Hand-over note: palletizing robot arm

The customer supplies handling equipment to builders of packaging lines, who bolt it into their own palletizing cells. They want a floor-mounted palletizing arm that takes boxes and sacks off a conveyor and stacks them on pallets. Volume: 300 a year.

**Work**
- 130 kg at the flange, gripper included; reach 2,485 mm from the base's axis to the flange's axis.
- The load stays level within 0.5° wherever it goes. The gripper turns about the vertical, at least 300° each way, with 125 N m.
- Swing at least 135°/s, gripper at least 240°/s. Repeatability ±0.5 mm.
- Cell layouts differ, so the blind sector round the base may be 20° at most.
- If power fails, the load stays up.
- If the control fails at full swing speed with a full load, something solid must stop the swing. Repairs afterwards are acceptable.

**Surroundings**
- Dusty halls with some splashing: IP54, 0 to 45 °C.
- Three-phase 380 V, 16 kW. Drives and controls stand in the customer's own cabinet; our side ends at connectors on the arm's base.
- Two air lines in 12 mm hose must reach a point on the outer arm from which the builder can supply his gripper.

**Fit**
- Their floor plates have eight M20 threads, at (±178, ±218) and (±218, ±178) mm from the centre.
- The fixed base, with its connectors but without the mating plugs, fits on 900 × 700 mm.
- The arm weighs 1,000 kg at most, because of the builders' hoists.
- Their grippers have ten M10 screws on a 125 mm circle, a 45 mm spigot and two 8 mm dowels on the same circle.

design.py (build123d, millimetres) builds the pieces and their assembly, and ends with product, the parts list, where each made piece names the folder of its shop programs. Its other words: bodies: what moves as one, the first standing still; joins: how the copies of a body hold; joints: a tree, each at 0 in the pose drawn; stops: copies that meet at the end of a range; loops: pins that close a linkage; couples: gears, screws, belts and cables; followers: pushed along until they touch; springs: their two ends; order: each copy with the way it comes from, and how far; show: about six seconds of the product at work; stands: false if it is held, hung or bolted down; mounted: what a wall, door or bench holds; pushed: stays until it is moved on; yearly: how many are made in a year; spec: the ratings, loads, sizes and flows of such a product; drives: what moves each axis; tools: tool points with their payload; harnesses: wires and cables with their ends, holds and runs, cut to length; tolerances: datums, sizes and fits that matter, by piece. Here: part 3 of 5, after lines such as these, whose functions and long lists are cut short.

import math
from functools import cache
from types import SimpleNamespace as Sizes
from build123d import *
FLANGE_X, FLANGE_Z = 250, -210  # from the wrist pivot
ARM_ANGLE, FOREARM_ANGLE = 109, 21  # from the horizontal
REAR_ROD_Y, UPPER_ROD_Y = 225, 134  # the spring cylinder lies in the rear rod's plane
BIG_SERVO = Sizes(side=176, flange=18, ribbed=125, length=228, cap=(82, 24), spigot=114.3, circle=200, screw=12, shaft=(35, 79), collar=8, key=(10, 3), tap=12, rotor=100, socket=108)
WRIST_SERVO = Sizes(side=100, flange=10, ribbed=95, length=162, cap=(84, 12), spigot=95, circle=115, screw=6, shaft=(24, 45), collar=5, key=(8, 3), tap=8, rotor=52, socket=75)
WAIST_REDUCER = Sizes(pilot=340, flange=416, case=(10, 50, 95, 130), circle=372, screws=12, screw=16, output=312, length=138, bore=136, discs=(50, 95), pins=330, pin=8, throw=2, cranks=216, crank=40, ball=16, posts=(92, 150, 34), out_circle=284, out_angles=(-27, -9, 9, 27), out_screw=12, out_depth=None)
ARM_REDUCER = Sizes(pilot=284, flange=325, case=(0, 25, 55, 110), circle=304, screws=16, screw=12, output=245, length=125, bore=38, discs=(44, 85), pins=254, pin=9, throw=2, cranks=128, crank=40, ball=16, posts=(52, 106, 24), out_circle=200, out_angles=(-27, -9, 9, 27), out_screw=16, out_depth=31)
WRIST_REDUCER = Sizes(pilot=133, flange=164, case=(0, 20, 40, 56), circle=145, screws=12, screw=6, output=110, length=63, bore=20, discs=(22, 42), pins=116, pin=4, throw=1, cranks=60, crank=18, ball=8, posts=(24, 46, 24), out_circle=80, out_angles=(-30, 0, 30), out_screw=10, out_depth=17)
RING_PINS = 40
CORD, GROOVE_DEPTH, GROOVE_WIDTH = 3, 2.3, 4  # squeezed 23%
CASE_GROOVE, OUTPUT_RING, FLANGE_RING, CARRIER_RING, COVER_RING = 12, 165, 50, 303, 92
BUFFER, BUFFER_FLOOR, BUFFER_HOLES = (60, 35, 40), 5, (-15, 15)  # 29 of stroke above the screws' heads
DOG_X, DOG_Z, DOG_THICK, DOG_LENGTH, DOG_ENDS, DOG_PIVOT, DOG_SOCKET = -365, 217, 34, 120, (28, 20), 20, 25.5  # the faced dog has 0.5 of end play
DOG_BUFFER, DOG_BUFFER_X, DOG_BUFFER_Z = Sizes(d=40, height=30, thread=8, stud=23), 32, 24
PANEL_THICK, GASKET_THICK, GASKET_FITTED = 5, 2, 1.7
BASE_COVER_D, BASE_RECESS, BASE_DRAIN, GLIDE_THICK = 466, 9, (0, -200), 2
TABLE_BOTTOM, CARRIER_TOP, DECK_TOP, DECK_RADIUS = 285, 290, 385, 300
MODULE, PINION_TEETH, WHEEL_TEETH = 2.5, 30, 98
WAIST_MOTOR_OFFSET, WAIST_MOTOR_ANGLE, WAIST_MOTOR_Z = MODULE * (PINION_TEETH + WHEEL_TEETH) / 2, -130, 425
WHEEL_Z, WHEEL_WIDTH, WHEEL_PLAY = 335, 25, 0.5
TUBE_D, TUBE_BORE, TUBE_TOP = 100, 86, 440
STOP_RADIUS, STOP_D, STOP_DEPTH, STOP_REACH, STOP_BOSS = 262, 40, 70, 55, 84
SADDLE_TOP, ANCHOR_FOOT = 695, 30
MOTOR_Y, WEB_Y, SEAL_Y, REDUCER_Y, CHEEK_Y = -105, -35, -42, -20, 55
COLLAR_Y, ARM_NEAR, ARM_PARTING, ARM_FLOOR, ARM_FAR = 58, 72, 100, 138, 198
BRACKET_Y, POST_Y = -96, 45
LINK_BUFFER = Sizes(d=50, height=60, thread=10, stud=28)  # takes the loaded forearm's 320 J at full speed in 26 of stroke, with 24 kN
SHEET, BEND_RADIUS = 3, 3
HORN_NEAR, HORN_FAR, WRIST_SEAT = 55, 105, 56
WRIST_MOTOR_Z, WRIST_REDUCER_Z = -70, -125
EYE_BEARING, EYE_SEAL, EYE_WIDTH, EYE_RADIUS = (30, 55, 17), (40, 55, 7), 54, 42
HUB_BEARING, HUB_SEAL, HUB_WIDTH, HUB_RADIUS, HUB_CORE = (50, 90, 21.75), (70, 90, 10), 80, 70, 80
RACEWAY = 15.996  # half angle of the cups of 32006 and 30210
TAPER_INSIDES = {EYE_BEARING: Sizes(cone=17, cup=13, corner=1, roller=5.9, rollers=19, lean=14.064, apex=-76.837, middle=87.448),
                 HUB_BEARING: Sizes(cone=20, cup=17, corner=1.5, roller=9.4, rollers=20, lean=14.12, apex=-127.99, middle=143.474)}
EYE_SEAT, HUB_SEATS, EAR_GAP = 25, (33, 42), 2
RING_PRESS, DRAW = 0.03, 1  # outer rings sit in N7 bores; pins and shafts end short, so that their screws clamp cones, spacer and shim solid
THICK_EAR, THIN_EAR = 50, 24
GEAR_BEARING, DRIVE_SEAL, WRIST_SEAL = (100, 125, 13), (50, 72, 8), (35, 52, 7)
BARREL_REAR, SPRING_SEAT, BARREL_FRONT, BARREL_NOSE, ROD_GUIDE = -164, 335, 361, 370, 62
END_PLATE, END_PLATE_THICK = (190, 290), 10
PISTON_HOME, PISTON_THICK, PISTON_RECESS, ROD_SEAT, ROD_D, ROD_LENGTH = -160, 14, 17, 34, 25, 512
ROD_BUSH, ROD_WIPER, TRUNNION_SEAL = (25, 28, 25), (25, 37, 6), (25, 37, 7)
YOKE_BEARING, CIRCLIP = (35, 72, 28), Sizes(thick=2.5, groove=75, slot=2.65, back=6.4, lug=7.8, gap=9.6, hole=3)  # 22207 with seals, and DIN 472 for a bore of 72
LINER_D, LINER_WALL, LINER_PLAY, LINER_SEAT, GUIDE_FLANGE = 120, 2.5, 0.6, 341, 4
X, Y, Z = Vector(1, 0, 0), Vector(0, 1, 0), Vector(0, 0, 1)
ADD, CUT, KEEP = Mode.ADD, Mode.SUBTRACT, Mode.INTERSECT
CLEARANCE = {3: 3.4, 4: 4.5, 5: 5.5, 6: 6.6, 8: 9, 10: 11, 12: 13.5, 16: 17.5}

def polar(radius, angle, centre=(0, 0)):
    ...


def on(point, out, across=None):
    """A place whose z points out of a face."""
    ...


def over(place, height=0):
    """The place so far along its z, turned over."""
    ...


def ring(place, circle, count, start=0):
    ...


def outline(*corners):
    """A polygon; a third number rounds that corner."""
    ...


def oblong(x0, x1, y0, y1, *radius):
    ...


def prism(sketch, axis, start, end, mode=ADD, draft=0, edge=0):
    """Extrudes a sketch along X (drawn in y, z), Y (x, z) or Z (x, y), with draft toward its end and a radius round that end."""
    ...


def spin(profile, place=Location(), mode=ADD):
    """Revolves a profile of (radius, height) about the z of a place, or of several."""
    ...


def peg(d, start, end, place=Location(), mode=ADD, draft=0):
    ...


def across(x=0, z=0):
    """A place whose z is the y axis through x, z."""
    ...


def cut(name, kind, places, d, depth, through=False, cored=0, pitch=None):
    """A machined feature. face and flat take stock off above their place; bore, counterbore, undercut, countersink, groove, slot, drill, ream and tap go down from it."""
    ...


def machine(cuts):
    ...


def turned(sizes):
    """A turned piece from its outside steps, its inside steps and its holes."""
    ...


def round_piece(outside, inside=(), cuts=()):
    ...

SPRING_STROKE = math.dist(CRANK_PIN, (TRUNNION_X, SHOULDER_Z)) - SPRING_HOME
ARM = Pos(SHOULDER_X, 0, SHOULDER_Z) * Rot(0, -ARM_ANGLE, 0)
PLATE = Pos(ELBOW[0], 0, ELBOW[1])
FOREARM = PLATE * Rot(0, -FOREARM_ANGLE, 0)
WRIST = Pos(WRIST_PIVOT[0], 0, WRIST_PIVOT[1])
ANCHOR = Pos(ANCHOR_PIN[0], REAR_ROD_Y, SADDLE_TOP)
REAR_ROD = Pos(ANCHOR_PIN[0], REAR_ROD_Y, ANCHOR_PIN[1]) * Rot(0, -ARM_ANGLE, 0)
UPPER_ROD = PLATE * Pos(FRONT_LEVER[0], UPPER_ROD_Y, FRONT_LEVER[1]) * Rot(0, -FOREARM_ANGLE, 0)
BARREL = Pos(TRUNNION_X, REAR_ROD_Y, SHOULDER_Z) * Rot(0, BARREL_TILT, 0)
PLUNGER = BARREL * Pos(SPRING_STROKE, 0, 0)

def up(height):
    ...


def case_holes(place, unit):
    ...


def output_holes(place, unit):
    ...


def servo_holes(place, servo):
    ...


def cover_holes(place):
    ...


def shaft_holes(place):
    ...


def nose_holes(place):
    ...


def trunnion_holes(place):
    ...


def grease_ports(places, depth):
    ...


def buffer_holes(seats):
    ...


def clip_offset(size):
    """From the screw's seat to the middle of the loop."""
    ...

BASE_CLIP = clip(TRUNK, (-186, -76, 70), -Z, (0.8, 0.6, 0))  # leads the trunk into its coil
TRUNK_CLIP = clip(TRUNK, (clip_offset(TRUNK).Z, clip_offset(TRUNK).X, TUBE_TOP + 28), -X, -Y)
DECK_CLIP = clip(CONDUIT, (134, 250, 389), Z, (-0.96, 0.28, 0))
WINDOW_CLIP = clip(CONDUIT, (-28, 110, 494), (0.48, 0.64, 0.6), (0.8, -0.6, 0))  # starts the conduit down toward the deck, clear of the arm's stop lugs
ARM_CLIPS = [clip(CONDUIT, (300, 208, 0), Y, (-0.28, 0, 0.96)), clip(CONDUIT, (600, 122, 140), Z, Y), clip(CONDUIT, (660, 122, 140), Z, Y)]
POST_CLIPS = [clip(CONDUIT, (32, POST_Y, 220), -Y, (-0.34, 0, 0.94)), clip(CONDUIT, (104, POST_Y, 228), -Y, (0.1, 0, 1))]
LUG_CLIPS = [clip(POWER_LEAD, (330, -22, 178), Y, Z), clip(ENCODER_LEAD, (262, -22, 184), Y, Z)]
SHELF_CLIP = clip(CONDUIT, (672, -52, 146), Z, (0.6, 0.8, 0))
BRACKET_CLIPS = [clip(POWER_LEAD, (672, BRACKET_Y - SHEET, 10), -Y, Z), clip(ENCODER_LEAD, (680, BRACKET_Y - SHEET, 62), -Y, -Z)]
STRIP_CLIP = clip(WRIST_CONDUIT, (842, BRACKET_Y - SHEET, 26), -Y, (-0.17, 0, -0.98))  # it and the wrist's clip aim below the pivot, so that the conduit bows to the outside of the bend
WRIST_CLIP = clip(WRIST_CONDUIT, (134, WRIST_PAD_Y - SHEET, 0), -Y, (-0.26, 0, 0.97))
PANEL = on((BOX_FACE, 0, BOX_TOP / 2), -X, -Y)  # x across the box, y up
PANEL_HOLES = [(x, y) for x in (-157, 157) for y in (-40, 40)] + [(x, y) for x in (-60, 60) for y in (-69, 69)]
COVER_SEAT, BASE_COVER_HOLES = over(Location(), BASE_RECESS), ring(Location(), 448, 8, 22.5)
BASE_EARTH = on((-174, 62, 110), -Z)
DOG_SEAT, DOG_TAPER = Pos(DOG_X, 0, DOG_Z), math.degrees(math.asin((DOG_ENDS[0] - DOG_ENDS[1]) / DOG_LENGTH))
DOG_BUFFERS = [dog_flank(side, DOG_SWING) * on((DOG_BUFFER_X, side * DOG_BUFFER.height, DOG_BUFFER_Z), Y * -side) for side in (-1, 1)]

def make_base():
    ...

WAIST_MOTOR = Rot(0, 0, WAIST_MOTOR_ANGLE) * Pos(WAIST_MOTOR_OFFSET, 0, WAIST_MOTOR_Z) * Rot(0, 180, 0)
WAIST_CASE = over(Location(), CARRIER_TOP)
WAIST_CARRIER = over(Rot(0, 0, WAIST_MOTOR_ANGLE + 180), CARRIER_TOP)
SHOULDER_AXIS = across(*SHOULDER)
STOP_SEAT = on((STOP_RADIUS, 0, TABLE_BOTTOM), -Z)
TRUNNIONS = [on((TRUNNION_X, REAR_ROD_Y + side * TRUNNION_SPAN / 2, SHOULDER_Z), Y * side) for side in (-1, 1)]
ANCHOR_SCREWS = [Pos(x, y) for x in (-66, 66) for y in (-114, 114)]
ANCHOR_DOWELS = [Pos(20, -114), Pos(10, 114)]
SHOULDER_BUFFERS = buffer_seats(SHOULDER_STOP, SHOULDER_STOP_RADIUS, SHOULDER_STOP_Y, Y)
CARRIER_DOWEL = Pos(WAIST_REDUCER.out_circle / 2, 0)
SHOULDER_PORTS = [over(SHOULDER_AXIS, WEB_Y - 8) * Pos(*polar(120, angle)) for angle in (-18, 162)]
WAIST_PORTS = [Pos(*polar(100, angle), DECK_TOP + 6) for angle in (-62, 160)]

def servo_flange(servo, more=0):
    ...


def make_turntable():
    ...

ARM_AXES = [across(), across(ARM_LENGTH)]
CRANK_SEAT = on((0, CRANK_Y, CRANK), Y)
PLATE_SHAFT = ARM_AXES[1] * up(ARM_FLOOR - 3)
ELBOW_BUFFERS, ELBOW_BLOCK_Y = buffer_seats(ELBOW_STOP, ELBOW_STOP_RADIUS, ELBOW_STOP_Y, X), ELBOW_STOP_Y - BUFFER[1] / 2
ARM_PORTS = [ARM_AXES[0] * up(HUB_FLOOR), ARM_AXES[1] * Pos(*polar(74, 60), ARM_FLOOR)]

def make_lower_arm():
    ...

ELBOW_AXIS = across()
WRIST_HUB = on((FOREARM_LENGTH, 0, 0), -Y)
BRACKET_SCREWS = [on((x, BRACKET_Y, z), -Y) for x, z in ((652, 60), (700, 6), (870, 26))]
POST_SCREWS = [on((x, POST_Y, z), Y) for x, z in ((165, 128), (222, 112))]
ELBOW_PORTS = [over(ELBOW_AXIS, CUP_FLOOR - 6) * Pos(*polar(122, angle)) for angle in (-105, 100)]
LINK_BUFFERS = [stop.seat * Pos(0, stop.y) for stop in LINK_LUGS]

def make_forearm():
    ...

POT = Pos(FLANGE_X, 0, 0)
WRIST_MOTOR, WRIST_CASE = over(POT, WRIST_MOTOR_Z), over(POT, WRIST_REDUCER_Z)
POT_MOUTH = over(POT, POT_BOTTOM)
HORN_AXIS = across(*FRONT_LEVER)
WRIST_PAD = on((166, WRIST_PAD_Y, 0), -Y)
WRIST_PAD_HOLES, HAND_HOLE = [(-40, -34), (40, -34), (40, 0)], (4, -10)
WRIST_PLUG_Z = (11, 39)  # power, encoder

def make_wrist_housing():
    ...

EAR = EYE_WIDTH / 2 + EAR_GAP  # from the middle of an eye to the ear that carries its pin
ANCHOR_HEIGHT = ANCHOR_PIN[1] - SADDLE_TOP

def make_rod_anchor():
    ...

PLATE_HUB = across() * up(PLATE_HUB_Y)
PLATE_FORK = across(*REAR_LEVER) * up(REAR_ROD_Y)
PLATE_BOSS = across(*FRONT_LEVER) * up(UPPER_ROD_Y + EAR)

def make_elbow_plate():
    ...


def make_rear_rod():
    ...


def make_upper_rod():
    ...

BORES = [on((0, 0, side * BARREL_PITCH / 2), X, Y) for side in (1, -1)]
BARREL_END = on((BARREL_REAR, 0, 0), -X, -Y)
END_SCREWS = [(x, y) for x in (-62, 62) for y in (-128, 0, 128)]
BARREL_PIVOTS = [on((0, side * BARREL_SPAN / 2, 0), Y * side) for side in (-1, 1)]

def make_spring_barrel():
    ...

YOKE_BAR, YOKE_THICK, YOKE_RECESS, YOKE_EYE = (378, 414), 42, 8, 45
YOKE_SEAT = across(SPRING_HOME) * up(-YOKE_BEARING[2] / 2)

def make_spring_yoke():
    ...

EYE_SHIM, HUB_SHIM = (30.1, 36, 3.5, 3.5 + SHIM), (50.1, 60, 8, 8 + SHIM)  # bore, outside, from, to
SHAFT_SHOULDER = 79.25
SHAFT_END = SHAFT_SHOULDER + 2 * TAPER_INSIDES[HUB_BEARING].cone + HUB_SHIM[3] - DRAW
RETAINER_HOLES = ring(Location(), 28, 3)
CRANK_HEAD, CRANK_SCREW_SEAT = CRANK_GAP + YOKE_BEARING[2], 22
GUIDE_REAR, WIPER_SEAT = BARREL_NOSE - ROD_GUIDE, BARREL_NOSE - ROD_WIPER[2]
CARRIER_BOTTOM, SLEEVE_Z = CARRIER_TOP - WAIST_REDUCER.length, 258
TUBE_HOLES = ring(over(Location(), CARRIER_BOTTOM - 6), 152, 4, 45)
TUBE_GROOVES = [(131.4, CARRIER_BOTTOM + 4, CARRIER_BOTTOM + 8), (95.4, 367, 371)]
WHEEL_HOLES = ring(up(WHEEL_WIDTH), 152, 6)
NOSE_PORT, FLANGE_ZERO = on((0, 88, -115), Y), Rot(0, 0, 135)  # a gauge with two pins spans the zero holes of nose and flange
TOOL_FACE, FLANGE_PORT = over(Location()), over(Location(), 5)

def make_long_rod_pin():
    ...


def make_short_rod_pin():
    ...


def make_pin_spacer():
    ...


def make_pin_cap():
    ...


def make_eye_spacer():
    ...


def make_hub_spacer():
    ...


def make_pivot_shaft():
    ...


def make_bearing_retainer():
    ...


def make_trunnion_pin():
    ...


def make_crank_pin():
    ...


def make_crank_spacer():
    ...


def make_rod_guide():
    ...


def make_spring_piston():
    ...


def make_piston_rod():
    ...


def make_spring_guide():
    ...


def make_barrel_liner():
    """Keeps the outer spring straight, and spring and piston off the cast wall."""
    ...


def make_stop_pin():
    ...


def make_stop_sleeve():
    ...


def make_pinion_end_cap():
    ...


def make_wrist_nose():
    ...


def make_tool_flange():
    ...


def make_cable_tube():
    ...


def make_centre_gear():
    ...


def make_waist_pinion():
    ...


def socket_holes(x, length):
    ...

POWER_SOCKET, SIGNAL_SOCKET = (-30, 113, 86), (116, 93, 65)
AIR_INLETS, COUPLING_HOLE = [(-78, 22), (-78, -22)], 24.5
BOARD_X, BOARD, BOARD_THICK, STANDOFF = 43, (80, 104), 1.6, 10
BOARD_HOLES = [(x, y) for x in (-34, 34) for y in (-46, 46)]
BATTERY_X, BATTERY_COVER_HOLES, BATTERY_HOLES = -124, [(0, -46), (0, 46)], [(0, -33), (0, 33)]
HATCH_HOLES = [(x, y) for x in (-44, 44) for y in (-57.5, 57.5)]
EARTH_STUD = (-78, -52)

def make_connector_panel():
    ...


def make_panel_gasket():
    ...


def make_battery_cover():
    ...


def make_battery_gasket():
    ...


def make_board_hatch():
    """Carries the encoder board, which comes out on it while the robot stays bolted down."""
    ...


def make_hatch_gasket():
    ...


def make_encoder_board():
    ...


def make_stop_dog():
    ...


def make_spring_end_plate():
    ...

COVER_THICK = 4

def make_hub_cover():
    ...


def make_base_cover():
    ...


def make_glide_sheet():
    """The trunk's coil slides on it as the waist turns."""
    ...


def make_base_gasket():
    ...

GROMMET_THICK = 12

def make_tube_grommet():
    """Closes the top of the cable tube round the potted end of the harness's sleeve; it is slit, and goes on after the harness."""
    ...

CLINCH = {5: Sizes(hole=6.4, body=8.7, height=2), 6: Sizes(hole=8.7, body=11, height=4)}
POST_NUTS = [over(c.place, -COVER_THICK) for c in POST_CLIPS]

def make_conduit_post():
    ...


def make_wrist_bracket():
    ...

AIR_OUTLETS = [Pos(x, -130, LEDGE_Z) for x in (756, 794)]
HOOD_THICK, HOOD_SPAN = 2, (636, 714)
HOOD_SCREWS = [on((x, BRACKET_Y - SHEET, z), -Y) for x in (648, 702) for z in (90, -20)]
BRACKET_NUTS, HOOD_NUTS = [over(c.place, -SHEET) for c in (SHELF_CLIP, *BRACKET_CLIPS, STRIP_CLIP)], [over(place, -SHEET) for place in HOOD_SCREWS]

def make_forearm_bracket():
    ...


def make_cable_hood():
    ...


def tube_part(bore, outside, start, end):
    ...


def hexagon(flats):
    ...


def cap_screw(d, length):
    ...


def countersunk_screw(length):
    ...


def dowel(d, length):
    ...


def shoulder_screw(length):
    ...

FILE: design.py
def grease_plug():
    with BuildPart() as plug:
        peg(10, -8, 0)
        prism(hexagon(5), "Z", -4, 0, CUT)
    return plug.part


def clinch_nut(d):
    with BuildPart() as nut:
        peg(CLINCH[d].body, 0, CLINCH[d].height)
        peg(CLINCH[d].hole, -0.9, 0)
        peg(d, -1, 5, mode=CUT)
    return nut.part


def o_ring(bore, cord):
    with BuildPart() as seal:
        Torus((bore + cord) / 2, cord / 2)
    return seal.part


def lip_seal(bore, outside, width):
    r, room = bore / 2, (outside - bore) / 2
    with BuildPart() as seal:
        spin([(r + a * room, b * width) for a, b in ((0.15, 0), (1, 0), (1, 1), (0.75, 1), (0.75, 0.28), (0.3, 0.28), (0.3, 0.95), (0.15, 0.95), (0, 0.75), (0, 0.65), (0.15, 0.28))])
    return seal.part


def taper_cup(size):
    """The outer ring, its back on z = 0."""
    inside, slope = TAPER_INSIDES[size], math.tan(math.radians(RACEWAY))
    with BuildPart() as cup:
        spin([(0.04 - inside.apex * slope, 0), (size[1] / 2, 0, inside.corner), (size[1] / 2, inside.cup), (0.04 + (inside.cup - inside.apex) * slope, inside.cup)])
    return cup.part


def taper_cone(size):
    """The inner ring with its rollers and cage."""
    (bore, outside, width), inside = size, TAPER_INSIDES[size]
    taper, slope = (math.tan(math.radians(angle)) for angle in (RACEWAY - inside.lean, 2 * inside.lean - RACEWAY))
    low, high, half = width - 0.87 * inside.cone, width - 0.19 * inside.cone, 0.34 * inside.cone
    r_low, r_high = ((z - inside.apex) * slope + 0.05 for z in (low, high))
    small_rib, large_rib = r_low + 0.12 * inside.roller, r_high + 0.35 * inside.roller
    cage = [((bore + outside) / 4 + 0.2 * inside.roller + rise * math.tan(math.radians(inside.lean)), (low + high) / 2 + rise) for rise in (-0.41 * inside.cone, 0.41 * inside.cone)]
    with BuildPart() as cone:
        spin([*cage, *[(r - 0.12 * inside.roller, z) for r, z in cage[::-1]]])
        ends = (inside.middle - half, inside.middle + half)
        spin([(0, ends[0]), *[(z * taper, z) for z in ends], (0, ends[1])], [Rot(0, 0, 360 * k / inside.rollers) * up(inside.apex) * Rot(0, inside.lean, 0) for k in range(inside.rollers)])
        spin([(bore / 2, width - inside.cone), (small_rib, width - inside.cone), (small_rib, low), (r_low, low), (r_high, high), (large_rib, high), (large_rib, width), (bore / 2, width, inside.corner)])
    return cone.part


def ball_ring(outer):
    """The inner ring carries the balls."""
    bore, outside, width = GEAR_BEARING
    with BuildPart() as race:
        add(tube_part(outside - 8, outside, 0, width) if outer else tube_part(bore, bore + 8, 0, width))
        with Locations(up(width / 2)):
            if outer:
                Torus((bore + outside) / 4, 3.61, mode=CUT)
            else:
                with PolarLocations((bore + outside) / 4, 26):
                    Sphere(3.57)
    return race.part


def spherical_ring(outer):
    """A sealed spherical roller bearing; the outer ring carries the seals, the inner one two rows of rollers."""
    bore, outside, width = YOKE_BEARING
    track, land = outside / 2 - 3.5, bore / 2 + 5
    with BuildPart() as race:
        if outer:
            add(tube_part(outside - 11, outside, 0, width))
            with Locations(up(width / 2)):
                Sphere(track, mode=CUT)
            add([tube_part(2 * land + 0.1, outside - 10, start, start + 1.5) for start in (0.5, width - 2)])
        else:
            spin([(bore / 2, 0, 1), (land, 0), (land, 3), (land + 1.95, width / 2), (land, width - 3), (land, width), (bore / 2, width, 1)])
            rollers = [up(width / 2) * Rot(0, 0, 22.5 * k + 5.6 * side) * Rot(0, 10 * side, 0) * Pos(track - 4.3, 0) for side in (-1, 1) for k in range(16)]
            spin([(0, -4.2), (3.98, -4.2), (4.28, 0), (3.98, 4.2), (0, 4.2)], rollers)
    return race.part


def circlip():
    outer, eye = CIRCLIP.groove / 2, CIRCLIP.gap / 2 + CIRCLIP.hole
    with BuildPart() as clip_ring:
        with BuildSketch():
            Circle(outer)
            with Locations((0, -0.2 * CIRCLIP.back)):
                Circle(outer - 0.8 * CIRCLIP.back, mode=CUT)
            add(oblong(-eye - CIRCLIP.hole, eye + CIRCLIP.hole, 2 - outer, 1 + CIRCLIP.lug - outer, 1.2))
            add(oblong(-CIRCLIP.gap / 2, CIRCLIP.gap / 2, -outer - 1, 0), mode=CUT)
            with Locations(*[(side * eye, CIRCLIP.lug - outer - 2) for side in (-1, 1)]):
                Circle(CIRCLIP.hole / 2, mode=CUT)
        extrude(amount=CIRCLIP.thick)
    return clip_ring.part


def wrapped_bush(bore, outside, length):
    r, lead, edge = outside / 2, math.tan(math.radians(20)), (outside - bore) / 10
    with BuildPart() as bush:
        spin([(bore / 2, edge), (bore / 2 + edge, 0), (r - lead, 0), (r, 1), (r, length - 1), (r - lead, length), (bore / 2 + edge, length), (bore / 2, length - edge)])
        with Locations((0, -r, 0)):
            Box(0.1 + 0.008 * outside, outside, 3 * length, mode=CUT)  # the joint
    return bush.part


def buffer():
    length, width, height = BUFFER
    with BuildPart() as pad:
        prism(oblong(-length / 2, length / 2, -width / 2, width / 2, 4), "Z", 0, height, edge=2)
        spin([(0, 0), (3.3, 0), (3.3, BUFFER_FLOOR), (5.5, BUFFER_FLOOR), (5.5, height), (0, height)], buffer_holes([Location()]), CUT)
    return pad.part


def stud_buffer(size):
    with BuildPart() as pad:
        spin([(0, -size.stud), (size.thread / 2, -size.stud), (size.thread / 2, 0), (size.d / 2, 0), (size.d / 2, size.height, 1), (0, size.height)])
    return pad.part


@cache
def cable_clip(size):
    middle = clip_offset(size)
    with BuildPart() as band:
        prism(oblong(-8, middle.X, -8, 8), "Z", 0, 2.4)
        peg(size + 3.6, -10, 10, across(middle.X, middle.Z))
        peg(size, -10, 10, across(middle.X, middle.Z), CUT)
        peg(6.4, 0, 3, mode=CUT)
    return band.part


def air_coupling():
    """A push-in bulkhead union for 12 mm hose; its hexagon lies on z = 0."""
    with BuildPart() as union:
        peg(24, -28, 22)
        prism(hexagon(28), "Z", 0, 7)
        spin([(0, -28), (6, -28), (6, -8), (2.75, -8), (2.75, 22), (0, 22)], mode=CUT)
    return union.part


def coupling_nut():
    with BuildPart() as nut:
        prism(hexagon(28), "Z", -6, 0)
        peg(24, -10, 0, mode=CUT)
    return nut.part


def heavy_socket(length, cut_out):
    with BuildPart() as socket:
        prism(oblong(-21.5, 21.5, -length / 2, length / 2, 4), "Z", 0, 4)
        prism(oblong(-20, 20, -cut_out / 2 - 3, cut_out / 2 + 3, 4), "Z", 4, 28)
        prism(oblong(-17, 17, -cut_out / 2 + 1, cut_out / 2 - 1, 3), "Z", -14, 0)
        prism(oblong(-17, 17, -cut_out / 2, cut_out / 2, 2), "Z", 16, 28, CUT)
        peg(CLEARANCE[4], 0, 4, [Pos(*hole) for hole in socket_holes(0, length)], CUT)
    return socket.part


def standoff():
    with BuildPart() as post:
        prism(hexagon(5.5), "Z", 0, STANDOFF)
        peg(3, -SHEET, 0)
        peg(3, 3, STANDOFF, mode=CUT)
    return post.part


def battery():
    with BuildPart() as holder:
        prism(oblong(-9, 9, -37, 37, 2), "Z", 0, 3)
        prism(oblong(-9, 9, -28, 28), "Z", 3, 12)
        peg(14.5, -25, 25, across(0, 11))
        peg(CLEARANCE[3], 0, 3, [Pos(*hole) for hole in BATTERY_HOLES], CUT)
    return holder.part


LARGE_PLUG, SMALL_PLUG = (40, 76, 66), (17, 40, 48)  # thread, length of the cable's side, height of the elbow
POWER_SOCKET_Z, ENCODER_SOCKET_Z, WRIST_SOCKET_Z = -170, -212, [WRIST_MOTOR_Z - z for z in WRIST_PLUG_Z]


def angled_plug(thread, reach, elbow):
    r = thread / 2
    with BuildPart() as plug:
        spin([(0, 0), (r, 0), (r, -9), (r + 4, -9), (r + 4, 14), (r + 2, 16), (r + 2, elbow + r + 2, r), (0, elbow + r + 2)])
        spin([(0, 0), (r, 0), (r, reach - 16), (r + 1.5, reach - 16), (r + 1.5, reach - 3), (r - 2, reach), (0, reach)], on((0, 0, elbow), X))
    return plug.part


def servo_socket(servo, z):
    return on((0, servo.socket, z), Y)


def servo_sockets(servo):
    return [(LARGE_PLUG[0], POWER_SOCKET_Z), (SMALL_PLUG[0], ENCODER_SOCKET_Z)] if servo is BIG_SERVO else [(SMALL_PLUG[0], z) for z in WRIST_SOCKET_Z]


def servo_inside(servo):
    """Bore of the frame, and where stator, rear shield, brake and encoder lie in it"""
    end = -servo.length
    return Sizes(bore=0.86 * servo.side, stator=(0.64 * end, 0.15 * end), shield=(0.77 * end, 0.71 * end), brake=(0.92 * end, 0.77 * end), encoder=(end - 0.6 * servo.cap[1], 0.92 * end), stub=0.6 * servo.shaft[0])


def servo_frame(servo):
    half, end, inside = servo.side / 2, -servo.length, servo_inside(servo)
    with BuildPart() as frame:
        prism(servo_flange(servo), "Z", 0, -servo.ribbed)
        prism(outline(*[(*polar(0.95 * half / math.cos(math.pi / 8), 22.5 + 45 * k), half / 4) for k in range(8)]), "Z", -servo.ribbed, end, edge=half / 14)
        spin([(0, end), (servo.cap[0] / 2 + 2, end), (servo.cap[0] / 2, end - servo.cap[1], 6), (0, end - servo.cap[1])])
        if servo is BIG_SERVO:  # hood of the encoder's lead
            prism(oblong(-13, 13, 0, servo.cap[0] / 2 + 16, 6), "Z", end, end - servo.cap[1] + 4, edge=3)
        peg(servo.spigot - 0.04, 0, 4)
        with PolarLocations(0, 4, 45):  # grooves for the screws
            prism(oblong(servo.circle / 2 - servo.screw, servo.side, -half / 3.4, half / 3.4, servo.screw), "Z", -servo.flange, -servo.ribbed, CUT)
        with PolarLocations(0, 4):
            for side in (-1, 1):
                prism(oblong(half * 0.93, servo.side, side * half / 4 - half / 10, side * half / 4 + half / 10), "Z", -servo.flange - 4, -servo.ribbed + 12, CUT)
        spin([(0.93 * half, -servo.ribbed - 20), (servo.side, -servo.ribbed - 20), (servo.side, -servo.ribbed - 26), (0.93 * half, -servo.ribbed - 26)], mode=CUT)
        for thread, z in servo_sockets(servo):
            spin([(0, half - 7 - servo.socket), (thread / 2 + 4, half - 7 - servo.socket), (thread / 2 + 4, -12), (thread / 2, -12), (thread / 2, 0), (0, 0)], servo_socket(servo, z))
        peg(CLEARANCE[servo.screw], -servo.flange, 0, servo_holes(Location(), servo), CUT)
        nose, stub, bore = servo.shaft[0] / 2 + 2.53, inside.stub / 2 + 0.03, inside.bore / 2
        spin([(0, 4), (nose, 4), (nose, -servo.flange), (bore, -servo.flange), (bore, inside.shield[1]), (stub, inside.shield[1]), (stub, inside.shield[0]), (bore, inside.shield[0]), (bore, end + 6),
              (servo.cap[0] / 2 - 4, end + 6), (servo.cap[0] / 2 - 4, end - servo.cap[1] + 3), (0, end - servo.cap[1] + 3)], mode=CUT)
    return frame.part


def servo_stator(servo):
    inside = servo_inside(servo)
    (rear, front), gap, back = inside.stator, servo.rotor / 2 + 0.8, inside.bore / 2
    head = 0.055 * servo.length
    with BuildPart() as stator:
        spin([(gap, rear), (gap + 3, rear), (gap + 3, rear - head, 4), (back - 4, rear - head, 4), (back - 4, rear), (back, rear), (back, front), (back - 4, front), (back - 4, front + head, 4), (gap + 3, front + head, 4), (gap + 3, front), (gap, front)])
    return stator.part


def servo_brake(servo):
    inside = servo_inside(servo)
    return tube_part(inside.stub + 1, 0.72 * servo.side, *inside.brake)


def servo_encoder(servo):
    return tube_part(9.2, 50, *servo_inside(servo).encoder)


def servo_rotor(servo):
    inside, (d, length) = servo_inside(servo), servo.shaft
    with BuildPart() as rotor:
        steps = [(9, inside.encoder[0] + 2, inside.brake[0] + 1), (inside.stub, inside.brake[0] + 1, inside.shield[1] + 0.1), (d + 12, inside.shield[1] + 0.1, inside.stator[0]), (servo.rotor, *inside.stator),
                 (d + 12, inside.stator[1], -servo.flange - 0.1), (d + 5, -servo.flange - 0.1, servo.collar), (d, servo.collar, length)]
        add(turned(round_piece(steps, cuts=[cut("shaft screw", "tap", up(length), servo.tap, 2.2 * servo.tap)])))
        prism(oblong(d / 2 - 3, d / 2 + servo.key[1], -servo.key[0] / 2 + 0.01, servo.key[0] / 2 - 0.01), "Z", servo.collar + 6, length - 3)
    return rotor.part


def input_gear(servo, unit, gap):
    """Comes with the reducer, bored for the motor's shaft."""
    d, length = servo.shaft
    hub, teeth = (DRIVE_SEAL if servo is BIG_SERVO else WRIST_SEAL)[0], unit.bore - 2
    with BuildPart() as pinion:
        add(turned(round_piece([(hub, servo.collar, gap - 0.5), (teeth, gap - 0.5, gap + wheel_depth(unit))], [(d + 0.02, servo.collar, length + 0.3), (CLEARANCE[servo.tap], length + 0.3, gap + wheel_depth(unit))])))
        prism(oblong(0, d / 2 + servo.key[1] + 0.3, -servo.key[0] / 2, servo.key[0] / 2), "Z", 0, length - 1, CUT)
    return pinion.part


def input_sleeve():
    """The hollow input gear of the waist reducer. Its teeth are"""
    top = WHEEL_Z + 3
    return turned(round_piece([(WAIST_REDUCER.bore - 2, SLEEVE_Z, top - 16), (170, top - 16, top)], [(GEAR_BEARING[1] - RING_PRESS, SLEEVE_Z, SLEEVE_Z + GEAR_BEARING[2]), (117, SLEEVE_Z + GEAR_BEARING[2], top)],
                              [cut("gear screws", "tap", [up(top - WHEEL_WIDTH) * hole for hole in WHEEL_HOLES], 8, 16, through=True)]))


def wheel_depth(unit):
    return round(0.35 * unit.discs[0])


def ball_rows(unit):
    return [up(unit.discs[0] - 0.8 * unit.ball), up(unit.discs[1] + 0.8 * unit.ball)]


def crank_axes(unit):
    return ring(Location(), unit.cranks, 3, 60)


WAIST_DRAIN = Rot(0, 0, 225) * on((WAIST_REDUCER.flange / 2, 0, WAIST_REDUCER.case[2] - 8), X)  # level with the lower disc, between two pins


def reducer_case(unit, phase):
    """Case with its ring of pins and the two ball rows of the main bearing."""
    start, front, back, end = unit.case
    pilot, bore = unit.pilot / 2 - 0.02, unit.output / 2 + 0.03
    with BuildPart() as case:
        spin([(bore, start), (pilot - 1, start), (pilot, start + 1), (pilot, front), (unit.flange / 2, front), (unit.flange / 2, back), (pilot, back), (pilot, end - 1), (pilot - 1, end), (bore, end),
              (bore, unit.discs[1] + 0.5), (unit.pins / 2, unit.discs[1] + 0.5), (unit.pins / 2, unit.discs[0] - 0.5), (bore, unit.discs[0] - 0.5)])
        peg(unit.pin, *unit.discs, [Rot(0, 0, phase + 360 * k / RING_PINS) * Pos(unit.pins / 2, 0) for k in range(RING_PINS)])
        with Locations(*ball_rows(unit)):
            Torus(unit.output / 2, unit.ball / 2)
        peg(CLEARANCE[unit.screw], front, back, case_holes(Location(), unit), CUT)
        if unit is WAIST_REDUCER:
            machine(grease_ports(WAIST_DRAIN, (unit.flange - unit.pins) / 2 + 1))
        else:
            add(tube_part(unit.pilot - 2 * GROOVE_DEPTH, unit.flange, CASE_GROOVE - GROOVE_WIDTH / 2, CASE_GROOVE + GROOVE_WIDTH / 2), mode=CUT)
    return case.part

def posts(unit, more):
    inner, outer, half = unit.posts
    half += math.degrees(more / inner)
    with BuildSketch(mode=Mode.PRIVATE) as sketch:
        Circle(outer + more)
        Circle(inner - more, mode=CUT)
        Polygon((0, 0), polar(2 * outer, -half), polar(2 * outer, half), align=None, mode=KEEP)
    return sketch.sketch


def reducer_carrier(unit):
    with BuildPart() as carrier:
        for start, end in ((0, unit.discs[0] - 0.2), (unit.discs[1] + 0.2, unit.length)):
            add(turned(round_piece([(unit.output - 0.04, start, end)], [(unit.bore, start, end)])))
        with PolarLocations(0, 3):
            prism(posts(unit, 0), "Z", unit.discs[0] - 1, unit.discs[1] + 1)
        with Locations(*ball_rows(unit)):
            Torus(unit.output / 2, unit.ball / 2 + 0.05, mode=CUT)
        journal, wheel = 0.3 * unit.crank + 0.03, (unit.cranks - unit.bore) / 2 + 2.5
        end = unit.length - (0 if unit is ARM_REDUCER else 8)
        spin([(0, 0), (wheel, 0), (wheel, wheel_depth(unit) + 1), (journal, wheel_depth(unit) + 1), (journal, end), (0, end)], crank_axes(unit), CUT)
        if unit.out_depth:
            peg(unit.out_screw, -unit.out_depth, 0, output_holes(up(unit.length), unit), CUT)
        else:
            peg(CLEARANCE[unit.out_screw], 0, unit.length, output_holes(Location(), unit), CUT)
            peg(6, -20, -6, [WAIST_CARRIER.inverse() * TUBE * hole for hole in TUBE_HOLES], CUT)
            peg(10, 0, 15, CARRIER_DOWEL, CUT)
    return carrier.part


def reducer_crank(unit):
    """Two opposed eccentrics and a planet wheel"""
    middle = sum(unit.discs) / 2
    with BuildPart() as crank:
        peg(0.6 * unit.crank, 2, unit.length - 9)
        peg(unit.cranks - unit.bore + 1.6, 2, wheel_depth(unit))
        peg(unit.crank, unit.discs[0], middle, Pos(0, unit.throw))
        peg(unit.crank, middle, unit.discs[1], Pos(0, -unit.throw))
    return crank.part


def reducer_disc(unit):
    """A cycloid disc with one lobe fewer than the case has pins."""
    lobes, points = RING_PINS - 1, []
    for k in range(13):
        t = 360 * k / 12 / lobes
        middle = Vector(polar(unit.pins / 2, 90 + t)) - Vector(polar(unit.throw, 90 + RING_PINS * t))
        normal = Vector(polar(unit.pins / 2, 90 + t)) - Vector(polar(RING_PINS * unit.throw, 90 + RING_PINS * t))
        points.append(middle - normal.normalized() * (unit.pin / 2 + 0.1))
    with BuildPart() as plate:
        with BuildSketch():
            with BuildLine():
                for lobe in range(lobes):
                    Spline(*[point.rotate(Axis.Z, 360 * lobe / lobes) for point in points])
            make_face()
            Circle(unit.bore / 2 + unit.throw, mode=CUT)
            with Locations(*crank_axes(unit)):
                Circle(unit.crank / 2 + 0.03, mode=CUT)
            with PolarLocations(0, 3):
                add(posts(unit, unit.throw + 0.5), mode=CUT)
        extrude(amount=(unit.discs[1] - unit.discs[0]) / 2 - 0.75, dir=Z)
    return plate.part


def disc_places(unit):
    return [Pos(0, unit.throw, unit.discs[0]), over(Pos(0, -unit.throw), unit.discs[1])]


# ---------------------------------------------------------------- where the copies stand

TUBE = Rot(0, 0, WAIST_MOTOR_ANGLE)
WHEEL = TUBE * up(WHEEL_Z)
WAIST_ROTOR = WAIST_MOTOR * Rot(0, 0, 180 / PINION_TEETH)
ARM_DRIVES = [SHOULDER_AXIS, FOREARM * ELBOW_AXIS]
MOTORS = [WAIST_MOTOR, *[axis * up(MOTOR_Y) for axis in ARM_DRIVES]]
ARM_CASES = [axis * up(REDUCER_Y) for axis in ARM_DRIVES]
ARM_CARRIERS = [ARM * axis * up(REDUCER_Y) for axis in ARM_AXES]
FLANGE_MOTOR, FLANGE_DRIVE, FLANGE = WRIST * WRIST_MOTOR, WRIST * WRIST_CASE, WRIST * POT * up(FLANGE_Z)
EYES = [ANCHOR * across(0, ANCHOR_HEIGHT), PLATE * PLATE_FORK, over(PLATE * PLATE_BOSS, -EAR), WRIST * HORN_AXIS * up(UPPER_ROD_Y)]  # z from each pin's head to its cap
EYE_BEARINGS = [place for eye in EYES for place in (over(eye, EYE_SEAT - EYE_WIDTH / 2), eye * up(EYE_WIDTH / 2 - EYE_SEAT))]
EYE_SEALS = [over(place, EYE_SEAT) for place in EYE_BEARINGS]
PIN_CAPS = [eye * up(EYE_WIDTH / 2 - EYE_SEAT + EYE_BEARING[2]) for eye in EYES]
HUBS = [PLATE * PLATE_HUB, FOREARM * WRIST_HUB]
HUB_BEARINGS = [place for hub in HUBS for place in (over(hub, HUB_SEATS[0]), hub * up(HUB_WIDTH - HUB_SEATS[1]))]
SHAFTS = [ARM * PLATE_SHAFT, over(WRIST * across(), WRIST_SEAT + 12)]
EYE_SPACERS, HUB_SPACERS = [eye * up(EYE_SEAT - EYE_WIDTH / 2) for eye in EYES], [shaft * up(SHAFT_SHOULDER + TAPER_INSIDES[HUB_BEARING].cone) for shaft in SHAFTS]
PISTONS = [PLUNGER * bore * up(PISTON_HOME) for bore in BORES]
SPRING_LENGTH = SPRING_SEAT - PISTON_HOME - PISTON_THICK - SPRING_STROKE
# Long, soft springs with a high preload: they pull 10 kN with the arm upright and 19.6 kN at full lean, and their stress swings by 430 MPa at most.
OUTER_SPRING = Sizes(wire=13, outside=112, coils=17.5, free=670, seat=0, hand="right")
INNER_SPRING = Sizes(wire=9.5, outside=82, coils=24, free=670, seat=GUIDE_FLANGE, hand="left")
STOP_BUFFERS = SHOULDER_BUFFERS + [ARM * seat for seat in ELBOW_BUFFERS]
GREASE_PLUGS = [*SHOULDER_PORTS, *WAIST_PORTS, *[FOREARM * port for port in ELBOW_PORTS], WRIST * POT * NOSE_PORT, FLANGE * FLANGE_PORT, *[ARM * port for port in ARM_PORTS], WAIST_CASE * WAIST_DRAIN]
BASE_COVER, PANEL_BACK, PANEL_FRONT = COVER_SEAT * up(GASKET_FITTED + GLIDE_THICK), over(PANEL, GASKET_FITTED), PANEL * up(GASKET_FITTED + PANEL_THICK)
HATCH, BATTERY_COVER = (PANEL_FRONT * Pos(x, 0, GASKET_FITTED) for x in (BOARD_X, BATTERY_X))
BOARD_PLACE = over(HATCH, -STANDOFF)
GROMMET = up(TUBE_TOP - 1 - GROMMET_THICK)
COUPLINGS = [PANEL_BACK * Pos(*hole) for hole in AIR_INLETS] + [FOREARM * place for place in AIR_OUTLETS]
WRIST_PLUGS = [FLANGE_MOTOR * servo_socket(WRIST_SERVO, z) * Rot(0, 0, 180) for z in WRIST_SOCKET_Z]
POWER_PLUGS = [motor * servo_socket(BIG_SERVO, POWER_SOCKET_Z) * Rot(0, 0, turn) for motor, turn in zip(MOTORS, (-60, 200, -25))] + WRIST_PLUGS[:1]
ENCODER_PLUGS = [motor * servo_socket(BIG_SERVO, ENCODER_SOCKET_Z) * Rot(0, 0, turn) for motor, turn in zip(MOTORS, (0, 180, -10))] + WRIST_PLUGS[1:]


def carried(link, clips):
    return [Sizes(size=c.size, place=link * c.place) for c in clips]


CLIPS = {"Trunk clip": [BASE_CLIP, TRUNK_CLIP], "Conduit clip": [DECK_CLIP, *carried(ARM, ARM_CLIPS), *carried(FOREARM, [*POST_CLIPS, SHELF_CLIP]), WINDOW_CLIP],
         "Wrist conduit clip": carried(FOREARM, [STRIP_CLIP]) + carried(WRIST, [WRIST_CLIP]),
         "Power lead clip": carried(FOREARM, [BRACKET_CLIPS[0], LUG_CLIPS[0]]), "Encoder lead clip": carried(FOREARM, [BRACKET_CLIPS[1], LUG_CLIPS[1]])}

# O-rings of the grease rooms: bore, cord, places
MOTOR_RING, SEATED = up(5), up(-GROOVE_DEPTH / 2)
O_RINGS = {
    **{f"{end} tube O-ring": (d, CORD, [up(start + GROOVE_WIDTH / 2)]) for end, (d, start, _) in zip(("Lower", "Upper"), TUBE_GROOVES)},
    "Waist carrier O-ring": (CARRIER_RING, CORD, [WAIST_CASE * SEATED]),
    "Arm case O-ring": (ARM_REDUCER.pilot - 2 * GROOVE_DEPTH, CORD, [case * up(CASE_GROOVE) for case in ARM_CASES]),
    "Wrist case O-ring": (WRIST_REDUCER.pilot - 2 * GROOVE_DEPTH, CORD, [FLANGE_DRIVE * up(CASE_GROOVE)]),
    "Output O-ring": (OUTPUT_RING, CORD, [over(carrier, ARM_REDUCER.length) * SEATED for carrier in ARM_CARRIERS]),
    "Flange O-ring": (FLANGE_RING, CORD, [over(FLANGE_DRIVE, WRIST_REDUCER.length) * SEATED]),
    "Motor O-ring": (109, 2.5, [motor * MOTOR_RING for motor in MOTORS]),
    "Wrist motor O-ring": (90, 2.5, [FLANGE_MOTOR * MOTOR_RING]),
    "Cover O-ring": (COVER_RING, CORD, [hub * up(HUB_WIDTH) * SEATED for hub in HUBS]),
}
# The screws of the input gears have a bonded seal under the head, which keeps grease from the motor's shaft: bore, outside, from, to
SCREW_SEAL, WRIST_SCREW_SEAL = (12.7, 18, 0, 1.5), (8.7, 14, 0, 1)
SHAFT_END_SEALS, WRIST_END_SEAL = [case * up(wheel_depth(ARM_REDUCER)) for case in ARM_CASES], FLANGE_DRIVE * up(wheel_depth(WRIST_REDUCER))

# Cap screws ISO 4762, class 12.9: thread, length, places.
# All screws but the earth screws get medium thread lock, which also seals the threads that go through; the parts list leaves it out
SCREWS = {
    "Waist case screw": (16, 70, case_holes(up(CARRIER_TOP - WAIST_REDUCER.case[1]), WAIST_REDUCER)),
    # These bear straight on the carrier, with 70 kN each; flange sealant on the turntable's face keeps grease from their holes
    "Waist carrier screw": (12, 160, output_holes(WAIST_CARRIER * up(WAIST_REDUCER.length), WAIST_REDUCER)),
    "Arm case screw": (12, 50, [hole for case in ARM_CASES for hole in case_holes(case * up(ARM_REDUCER.case[2]), ARM_REDUCER)]),
    "Arm output screw": (16, 60, [hole for axis in ARM_AXES for hole in output_holes(ARM * axis * up(ARM_FLOOR), ARM_REDUCER)]),
    "Wrist case screw": (6, 35, case_holes(FLANGE_DRIVE * up(WRIST_REDUCER.case[2]), WRIST_REDUCER)),
    "Nose screw": (8, 25, nose_holes(WRIST * POT_MOUTH * up(9))),
    "Tool flange screw": (10, 25, output_holes(FLANGE * TOOL_FACE * up(-11), WRIST_REDUCER)),
    "Motor screw": (12, 40, [hole for motor in MOTORS for hole in servo_holes(over(motor, -BIG_SERVO.flange), BIG_SERVO)]),
    "Wrist motor screw": (6, 20, servo_holes(over(FLANGE_MOTOR, -WRIST_SERVO.flange), WRIST_SERVO)),
    "Shaft end screw": (12, 40, [WAIST_ROTOR * up(98), *[seal * up(SCREW_SEAL[3]) for seal in SHAFT_END_SEALS]]),
    "Wrist shaft end screw": (8, 35, [WRIST_END_SEAL * up(WRIST_SCREW_SEAL[3])]),
    "Centre gear screw": (8, 25, [WHEEL * hole * up(-9) for hole in WHEEL_HOLES]),
    "Tube screw": (6, 16, [TUBE * hole for hole in TUBE_HOLES]),
    "Stop pin screw": (12, 140, [STOP_SEAT * up(STOP_REACH - 6)]),
    "Anchor screw": (12, 50, [ANCHOR * hole * up(ANCHOR_FOOT) for hole in ANCHOR_SCREWS]),
    "Pin screw": (12, 40, [cap * up(21) for cap in PIN_CAPS]),
    "Pivot shaft screw": (10, 25, shaft_holes(SHAFTS[0] * up(12))),
    "Wrist pivot screw": (10, 30, shaft_holes(over(SHAFTS[1]))),  # longer for its thread in aluminium
    "Retainer screw": (8, 25, [shaft * up(SHAFT_END + DRAW + 8) * hole for shaft in SHAFTS for hole in RETAINER_HOLES]),
    "Crank pin screw": (16, 80, [ARM * CRANK_SEAT * up(CRANK_SCREW_SEAT)]),
    "Piston screw": (16, 40, [over(piston, PISTON_RECESS) for piston in PISTONS]),
    "Yoke screw": (16, 50, [PLUNGER * bore * up(YOKE_BAR[1]) for bore in BORES]),
    "End plate screw": (10, 25, [BARREL * BARREL_END * Pos(x, y, END_PLATE_THICK) for x, y in END_SCREWS]),
    "Buffer screw": (6, 16, [hole * up(BUFFER_FLOOR) for hole in buffer_holes(STOP_BUFFERS)]),
    "Panel screw": (6, 16, [PANEL_FRONT * Pos(*hole) for hole in PANEL_HOLES]),
    "Socket screw": (4, 8, [PANEL_FRONT * Pos(x, y, 4) for socket in (POWER_SOCKET, SIGNAL_SOCKET) for x, y in socket_holes(*socket[:2])]),
    "Hatch screw": (4, 10, [HATCH * Pos(x, y, SHEET) for x, y in HATCH_HOLES]),
    "Battery cover screw": (4, 10, [BATTERY_COVER * Pos(x, y, SHEET) for x, y in BATTERY_COVER_HOLES]),
    "Holder screw": (3, 6, [over(BATTERY_COVER) * Pos(x, y, 3) for x, y in BATTERY_HOLES]),
    "Board screw": (3, 6, [BOARD_PLACE * Pos(x, y, BOARD_THICK) for x, y in BOARD_HOLES]),
    "Earth screw": (5, 8, [over(PANEL * Pos(*EARTH_STUD), GASKET_FITTED), BASE_EARTH]),  # lug and toothed washer take up 3 mm under the head
    "Bracket screw": (6, 16, [FOREARM * place * up(SHEET) for place in BRACKET_SCREWS]),
    "Post screw": (6, 16, [FOREARM * place * up(COVER_THICK) for place in POST_SCREWS]),
    "Hood screw": (5, 8, [FOREARM * place * up(HOOD_THICK) for place in HOOD_SCREWS]),
    "Wrist bracket screw": (6, 16, [WRIST * WRIST_PAD * Pos(x, y, SHEET) for x, y in WRIST_PAD_HOLES]),
    "Clip screw": (6, 12, [c.place * up(2.4) for clips in CLIPS.values() for c in clips]),
}


def screws(name):
    d, length, places = SCREWS[name]
    return [place * cap_screw(d, length) for place in places]


def clips(name):
    return [c.place * cable_clip(c.size) for c in CLIPS[name]]


def at(places, piece):
    return [place * piece for place in places]


def spring_seats(spring):
    return [piston * up(PISTON_THICK + spring.seat) for piston in PISTONS]


def springs(spring):
    return at(spring_seats(spring), tube_part(spring.outside - 2 * spring.wire, spring.outside, 0, SPRING_LENGTH - spring.seat))


def o_rings(name):
    bore, cord, places = O_RINGS[name]
    return at(places, o_ring(bore, cord))


if __name__ == "__main__":
    arm_carrier, arm_crank, arm_disc = reducer_carrier(ARM_REDUCER), reducer_crank(ARM_REDUCER), reducer_disc(ARM_REDUCER)
    arm_input = input_gear(BIG_SERVO, ARM_REDUCER, REDUCER_Y - MOTOR_Y)
    frame, stator, brake, encoder, rotor = (part(BIG_SERVO) for part in (servo_frame, servo_stator, servo_brake, servo_encoder, servo_rotor))
    assembly = Compound(children=[
        Location() * make_base(),  # Base-1
        Location() * make_turntable(),  # Turntable-1
        ARM * make_lower_arm(),  # Lower arm-1
        FOREARM * make_forearm(),  # Forearm-1
        WRIST * make_wrist_housing(),  # Wrist housing-1
        WRIST * POT * make_wrist_nose(),  # Wrist nose-1
        FLANGE * make_tool_flange(),  # Tool flange-1
        ANCHOR * make_rod_anchor(),  # Rod anchor-1
        PLATE * make_elbow_plate(),  # Elbow plate-1
        REAR_ROD * make_rear_rod(),  # Rear rod-1
        UPPER_ROD * make_upper_rod(),  # Upper rod-1
        WAIST_CASE * reducer_case(WAIST_REDUCER, -WAIST_MOTOR_ANGLE),  # J1 reducer case-1
        WAIST_CARRIER * reducer_carrier(WAIST_REDUCER),  # J1 reducer carrier-1
        *at([WAIST_CARRIER * axis for axis in crank_axes(WAIST_REDUCER)], reducer_crank(WAIST_REDUCER)),  # J1 reducer crankshaft
        *at([WAIST_CARRIER * place for place in disc_places(WAIST_REDUCER)], reducer_disc(WAIST_REDUCER)),  # J1 reducer disc
        TUBE * input_sleeve(),  # J1 reducer input gear-1
        ARM_CASES[0] * reducer_case(ARM_REDUCER, -ARM_ANGLE),  # J2 reducer case-1
        ARM_CARRIERS[0] * arm_carrier,  # J2 reducer carrier-1
        *at([ARM_CARRIERS[0] * axis for axis in crank_axes(ARM_REDUCER)], arm_crank),  # J2 reducer crankshaft
        *at([ARM_CARRIERS[0] * place for place in disc_places(ARM_REDUCER)], arm_disc),  # J2 reducer disc
        MOTORS[1] * arm_input,  # J2 reducer input gear-1
        ARM_CASES[1] * reducer_case(ARM_REDUCER, FOREARM_ANGLE - ARM_ANGLE),  # J3 reducer case-1
        ARM_CARRIERS[1] * arm_carrier,  # J3 reducer carrier-1
        *at([ARM_CARRIERS[1] * axis for axis in crank_axes(ARM_REDUCER)], arm_crank),  # J3 reducer crankshaft
        *at([ARM_CARRIERS[1] * place for place in disc_places(ARM_REDUCER)], arm_disc),  # J3 reducer disc
        MOTORS[2] * arm_input,  # J3 reducer input gear-1
        FLANGE_DRIVE * reducer_case(WRIST_REDUCER, 0),  # J4 reducer case-1
        FLANGE_DRIVE * reducer_carrier(WRIST_REDUCER),  # J4 reducer carrier-1
        *at([FLANGE_DRIVE * axis for axis in crank_axes(WRIST_REDUCER)], reducer_crank(WRIST_REDUCER)),  # J4 reducer crankshaft
        *at([FLANGE_DRIVE * place for place in disc_places(WRIST_REDUCER)], reducer_disc(WRIST_REDUCER)),  # J4 reducer disc
        FLANGE_MOTOR * input_gear(WRIST_SERVO, WRIST_REDUCER, WRIST_MOTOR_Z - WRIST_REDUCER_Z),  # J4 reducer input gear-1
        MOTORS[0] * frame,  # J1 motor frame-1
        MOTORS[0] * stator,  # J1 motor stator-1
        MOTORS[0] * brake,  # J1 motor brake-1
        MOTORS[0] * encoder,  # J1 motor encoder-1
        WAIST_ROTOR * rotor,  # J1 motor rotor-1
        MOTORS[1] * frame,  # J2 motor frame-1
        MOTORS[1] * stator,  # J2 motor stator-1
        MOTORS[1] * brake,  # J2 motor brake-1
        MOTORS[1] * encoder,  # J2 motor encoder-1
        MOTORS[1] * rotor,  # J2 motor rotor-1
        MOTORS[2] * frame,  # J3 motor frame-1
        MOTORS[2] * stator,  # J3 motor stator-1
        MOTORS[2] * brake,  # J3 motor brake-1
        MOTORS[2] * encoder,  # J3 motor encoder-1
        MOTORS[2] * rotor,  # J3 motor rotor-1
        FLANGE_MOTOR * servo_frame(WRIST_SERVO),  # J4 motor frame-1
        FLANGE_MOTOR * servo_stator(WRIST_SERVO),  # J4 motor stator-1
        FLANGE_MOTOR * servo_brake(WRIST_SERVO),  # J4 motor brake-1
        FLANGE_MOTOR * servo_encoder(WRIST_SERVO),  # J4 motor encoder-1
        FLANGE_MOTOR * servo_rotor(WRIST_SERVO),  # J4 motor rotor-1
        *at(POWER_PLUGS[:3], angled_plug(*LARGE_PLUG)),  # Power plug
        POWER_PLUGS[3] * angled_plug(*SMALL_PLUG),  # Wrist power plug-1
        *at(ENCODER_PLUGS, angled_plug(*SMALL_PLUG)),  # Encoder plug
        *at([axis * up(SEAL_Y - DRIVE_SEAL[2]) for axis in ARM_DRIVES], lip_seal(*DRIVE_SEAL)),  # Input seal
        over(WRIST * POT, WRIST_MOTOR_Z - 13) * lip_seal(*WRIST_SEAL),  # Wrist input seal-1
        TUBE * make_cable_tube(),  # Cable tube-1
        GROMMET * make_tube_grommet(),  # Tube grommet-1
        *o_rings("Lower tube O-ring"),  # Lower tube O-ring
        *o_rings("Upper tube O-ring"),  # Upper tube O-ring
        *o_rings("Waist carrier O-ring"),  # Waist carrier O-ring
        *o_rings("Arm case O-ring"),  # Arm case O-ring
        *o_rings("Wrist case O-ring"),  # Wrist case O-ring
        *o_rings("Output O-ring"),  # Output O-ring
        *o_rings("Flange O-ring"),  # Flange O-ring
        *o_rings("Motor O-ring"),  # Motor O-ring
        *o_rings("Wrist motor O-ring"),  # Wrist motor O-ring
        *o_rings("Cover O-ring"),  # Cover O-ring
        *at(SHAFT_END_SEALS, tube_part(*SCREW_SEAL)),  # Bonded seal
        WRIST_END_SEAL * tube_part(*WRIST_SCREW_SEAL),  # Wrist bonded seal-1
        WHEEL * make_centre_gear(),  # Centre gear-1
        *at([up(SLEEVE_Z), WHEEL * up(12)], ball_ring(True)),  # Gear bearing outer ring
        *at([up(SLEEVE_Z), WHEEL * up(12)], ball_ring(False)),  # Gear bearing inner ring
        WAIST_ROTOR * make_waist_pinion(),  # Waist pinion-1
        WAIST_ROTOR * make_pinion_end_cap(),  # Pinion end cap-1
        STOP_SEAT * make_stop_pin(),  # Stop pin-1
        STOP_SEAT * make_stop_sleeve(),  # Stop sleeve-1
        DOG_SEAT * make_stop_dog(),  # Stop dog-1
        DOG_SEAT * up(-DOG_SOCKET) * shoulder_screw(60),  # Dog screw-1
        *at(DOG_BUFFERS, stud_buffer(DOG_BUFFER)),  # Dog buffer
        *at(STOP_BUFFERS, buffer()),  # Stop buffer
        *at([FOREARM * seat for seat in LINK_BUFFERS], stud_buffer(LINK_BUFFER)),  # Linkage buffer
        *at(GREASE_PLUGS, grease_plug()),  # Grease plug
        WAIST_CARRIER * CARRIER_DOWEL * up(-14) * dowel(10, 28),  # Carrier dowel-1
        *at([ANCHOR * hole * up(-14) for hole in ANCHOR_DOWELS], dowel(10, 28)),  # Anchor dowel
        *at([EYES[k] * up(-EAR - THICK_EAR) for k in (0, 2, 3)], make_long_rod_pin()),  # Long rod pin
        EYES[1] * up(-EAR - THIN_EAR) * make_short_rod_pin(),  # Short rod pin-1
        *at([eye * up(-EAR) for eye in EYES], make_pin_spacer()),  # Pin spacer
        *at(EYE_SPACERS, make_eye_spacer()),  # Eye spacer
        *at(EYE_SPACERS, tube_part(*EYE_SHIM)),  # Eye shim
        *at(PIN_CAPS, make_pin_cap()),  # Pin cap
        *at(EYE_BEARINGS, taper_cup(EYE_BEARING)),  # Eye bearing outer ring
        *at(EYE_BEARINGS, taper_cone(EYE_BEARING)),  # Eye bearing inner ring
        *at(EYE_SEALS, lip_seal(*EYE_SEAL)),  # Eye seal
        *at(SHAFTS, make_pivot_shaft()),  # Pivot shaft
        *at(HUB_SPACERS, make_hub_spacer()),  # Hub spacer
        *at(HUB_SPACERS, tube_part(*HUB_SHIM)),  # Hub shim
        *at([shaft * up(SHAFT_END + DRAW) for shaft in SHAFTS], make_bearing_retainer()),  # Bearing retainer
        *at(HUB_BEARINGS, taper_cup(HUB_BEARING)),  # Hub bearing outer ring
        *at(HUB_BEARINGS, taper_cone(HUB_BEARING)),  # Hub bearing inner ring
        *at(HUBS, lip_seal(*HUB_SEAL)),  # Hub seal
        *at([hub * up(HUB_WIDTH) for hub in HUBS], make_hub_cover()),  # Hub cover
        *at([hole for hub in HUBS for hole in cover_holes(hub * up(HUB_WIDTH + COVER_THICK))], countersunk_screw(12)),  # Cover screw
        *at([hole for place in TRUNNIONS for hole in trunnion_holes(place * up(6))], countersunk_screw(16)),  # Trunnion screw
        BARREL * make_spring_barrel(),  # Spring barrel-1
        BARREL * BARREL_END * make_spring_end_plate(),  # Spring end plate-1
        *at(PISTONS, make_spring_piston()),  # Spring piston
        *at([piston * up(ROD_SEAT) for piston in PISTONS], make_piston_rod()),  # Piston rod
        PLUNGER * make_spring_yoke(),  # Spring yoke-1
        *springs(OUTER_SPRING),  # Outer spring
        *springs(INNER_SPRING),  # Inner spring
        *at(spring_seats(OUTER_SPRING), make_spring_guide()),  # Spring guide
        *at([BARREL * bore * up(BARREL_REAR) for bore in BORES], make_barrel_liner()),  # Barrel liner
        *at([BARREL * bore for bore in BORES], make_rod_guide()),  # Rod guide
        *at([BARREL * bore * up(GUIDE_REAR + z) for bore in BORES for z in (1, 29)], wrapped_bush(*ROD_BUSH)),  # Rod bush
        *at([BARREL * bore * up(WIPER_SEAT) for bore in BORES], lip_seal(*ROD_WIPER)),  # Rod wiper
        *at([over(BARREL * pivot, -TRUNNION_SEAL[2]) for pivot in BARREL_PIVOTS], wrapped_bush(*ROD_BUSH)),  # Trunnion bush
        *at([over(BARREL * pivot) for pivot in BARREL_PIVOTS], lip_seal(*TRUNNION_SEAL)),  # Trunnion seal
        PLUNGER * YOKE_SEAT * spherical_ring(True),  # Yoke bearing outer ring-1
        PLUNGER * YOKE_SEAT * spherical_ring(False),  # Yoke bearing inner ring-1
        PLUNGER * YOKE_SEAT * up(YOKE_BEARING[2]) * circlip(),  # Yoke circlip-1
        *at(TRUNNIONS, make_trunnion_pin()),  # Trunnion pin
        ARM * CRANK_SEAT * make_crank_pin(),  # Crank pin-1
        ARM * CRANK_SEAT * make_crank_spacer(),  # Crank spacer-1
        COVER_SEAT * make_base_gasket(),  # Base gasket-1
        BASE_COVER * make_base_cover(),  # Base cover-1
        BASE_COVER * up(-GLIDE_THICK) * make_glide_sheet(),  # Glide sheet-1
        *at([BASE_COVER * up(COVER_THICK) * hole for hole in BASE_COVER_HOLES], countersunk_screw(16)),  # Base cover screw
        PANEL * make_panel_gasket(),  # Panel gasket-1
        PANEL * up(GASKET_FITTED) * make_connector_panel(),  # Connector panel-1
        PANEL_FRONT * Pos(POWER_SOCKET[0], 0) * heavy_socket(*POWER_SOCKET[1:]),  # Power socket-1
        PANEL_FRONT * Pos(SIGNAL_SOCKET[0], 0) * heavy_socket(*SIGNAL_SOCKET[1:]),  # Signal socket-1
        *at(COUPLINGS, air_coupling()),  # Air coupling
        *at([place * up(-wall) for place, wall in zip(COUPLINGS, [PANEL_THICK] * 2 + [SHEET] * 2)], coupling_nut()),  # Coupling nut
        HATCH * up(-GASKET_FITTED) * make_hatch_gasket(),  # Hatch gasket-1
        HATCH * make_board_hatch(),  # Board hatch-1
        *at([over(HATCH) * Pos(*hole) for hole in BOARD_HOLES], standoff()),  # Standoff
        BOARD_PLACE * make_encoder_board(),  # Encoder board-1
        BATTERY_COVER * up(-GASKET_FITTED) * make_battery_gasket(),  # Battery gasket-1
        BATTERY_COVER * make_battery_cover(),  # Battery cover-1

        over(BATTERY_COVER) * battery(),  # Backup battery-1
        FOREARM * make_forearm_bracket(),  # Forearm bracket-1
        *at([FOREARM * place for place in POST_NUTS + BRACKET_NUTS], clinch_nut(6)),  # Clip nut
        *at([FOREARM * place for place in HOOD_NUTS], clinch_nut(5)),  # Hood nut
        FOREARM * make_cable_hood(),  # Cable hood-1
        FOREARM * on((0, POST_Y + COVER_THICK, 0), -Y) * make_conduit_post(),  # Conduit post-1
        WRIST * WRIST_PAD * make_wrist_bracket(),  # Wrist bracket-1
        *clips("Trunk clip"),  # Trunk clip
        *clips("Conduit clip"),  # Conduit clip
        *clips("Wrist conduit clip"),  # Wrist conduit clip
        *clips("Power lead clip"),  # Power lead clip
        *clips("Encoder lead clip"),  # Encoder lead clip
        *screws("Waist case screw"),  # Waist case screw
        *screws("Waist carrier screw"),  # Waist carrier screw
        *screws("Arm case screw"),  # Arm case screw
        *screws("Arm output screw"),  # Arm output screw
        *screws("Wrist case screw"),  # Wrist case screw
        *screws("Nose screw"),  # Nose screw
        *screws("Tool flange screw"),  # Tool flange screw
        *screws("Motor screw"),  # Motor screw
        *screws("Wrist motor screw"),  # Wrist motor screw
        *screws("Shaft end screw"),  # Shaft end screw
        *screws("Wrist shaft end screw"),  # Wrist shaft end screw
        *screws("Centre gear screw"),  # Centre gear screw
        *screws("Tube screw"),  # Tube screw
        *screws("Stop pin screw"),  # Stop pin screw
        *screws("Anchor screw"),  # Anchor screw
        *screws("Pin screw"),  # Pin screw
        *screws("Pivot shaft screw"),  # Pivot shaft screw
        *screws("Wrist pivot screw"),  # Wrist pivot screw
        *screws("Retainer screw"),  # Retainer screw
        *screws("Crank pin screw"),  # Crank pin screw
        *screws("Piston screw"),  # Piston screw
        *screws("Yoke screw"),  # Yoke screw
        *screws("End plate screw"),  # End plate screw
        *screws("Buffer screw"),  # Buffer screw
        *screws("Panel screw"),  # Panel screw
        *screws("Socket screw"),  # Socket screw
        *screws("Hatch screw"),  # Hatch screw
        *screws("Battery cover screw"),  # Battery cover screw
        *screws("Holder screw"),  # Holder screw
        *screws("Board screw"),  # Board screw
        *screws("Earth screw"),  # Earth screw
        *screws("Bracket screw"),  # Bracket screw
        *screws("Post screw"),  # Post screw
        *screws("Hood screw"),  # Hood screw
        *screws("Wrist bracket screw"),  # Wrist bracket screw
        *screws("Clip screw"),  # Clip screw
    ])


# ---------------------------------------------------------------- product

BLUE, DARK = "#1f7dfa paint", "#404143 paint"
IRON, ALUMINIUM, SHAFT_STEEL, PLATE_STEEL = "ductile iron", "aluminium A356", "alloy steel 42CrMo4", "mild steel S235"  # 500-7; T6; quenched and tempered
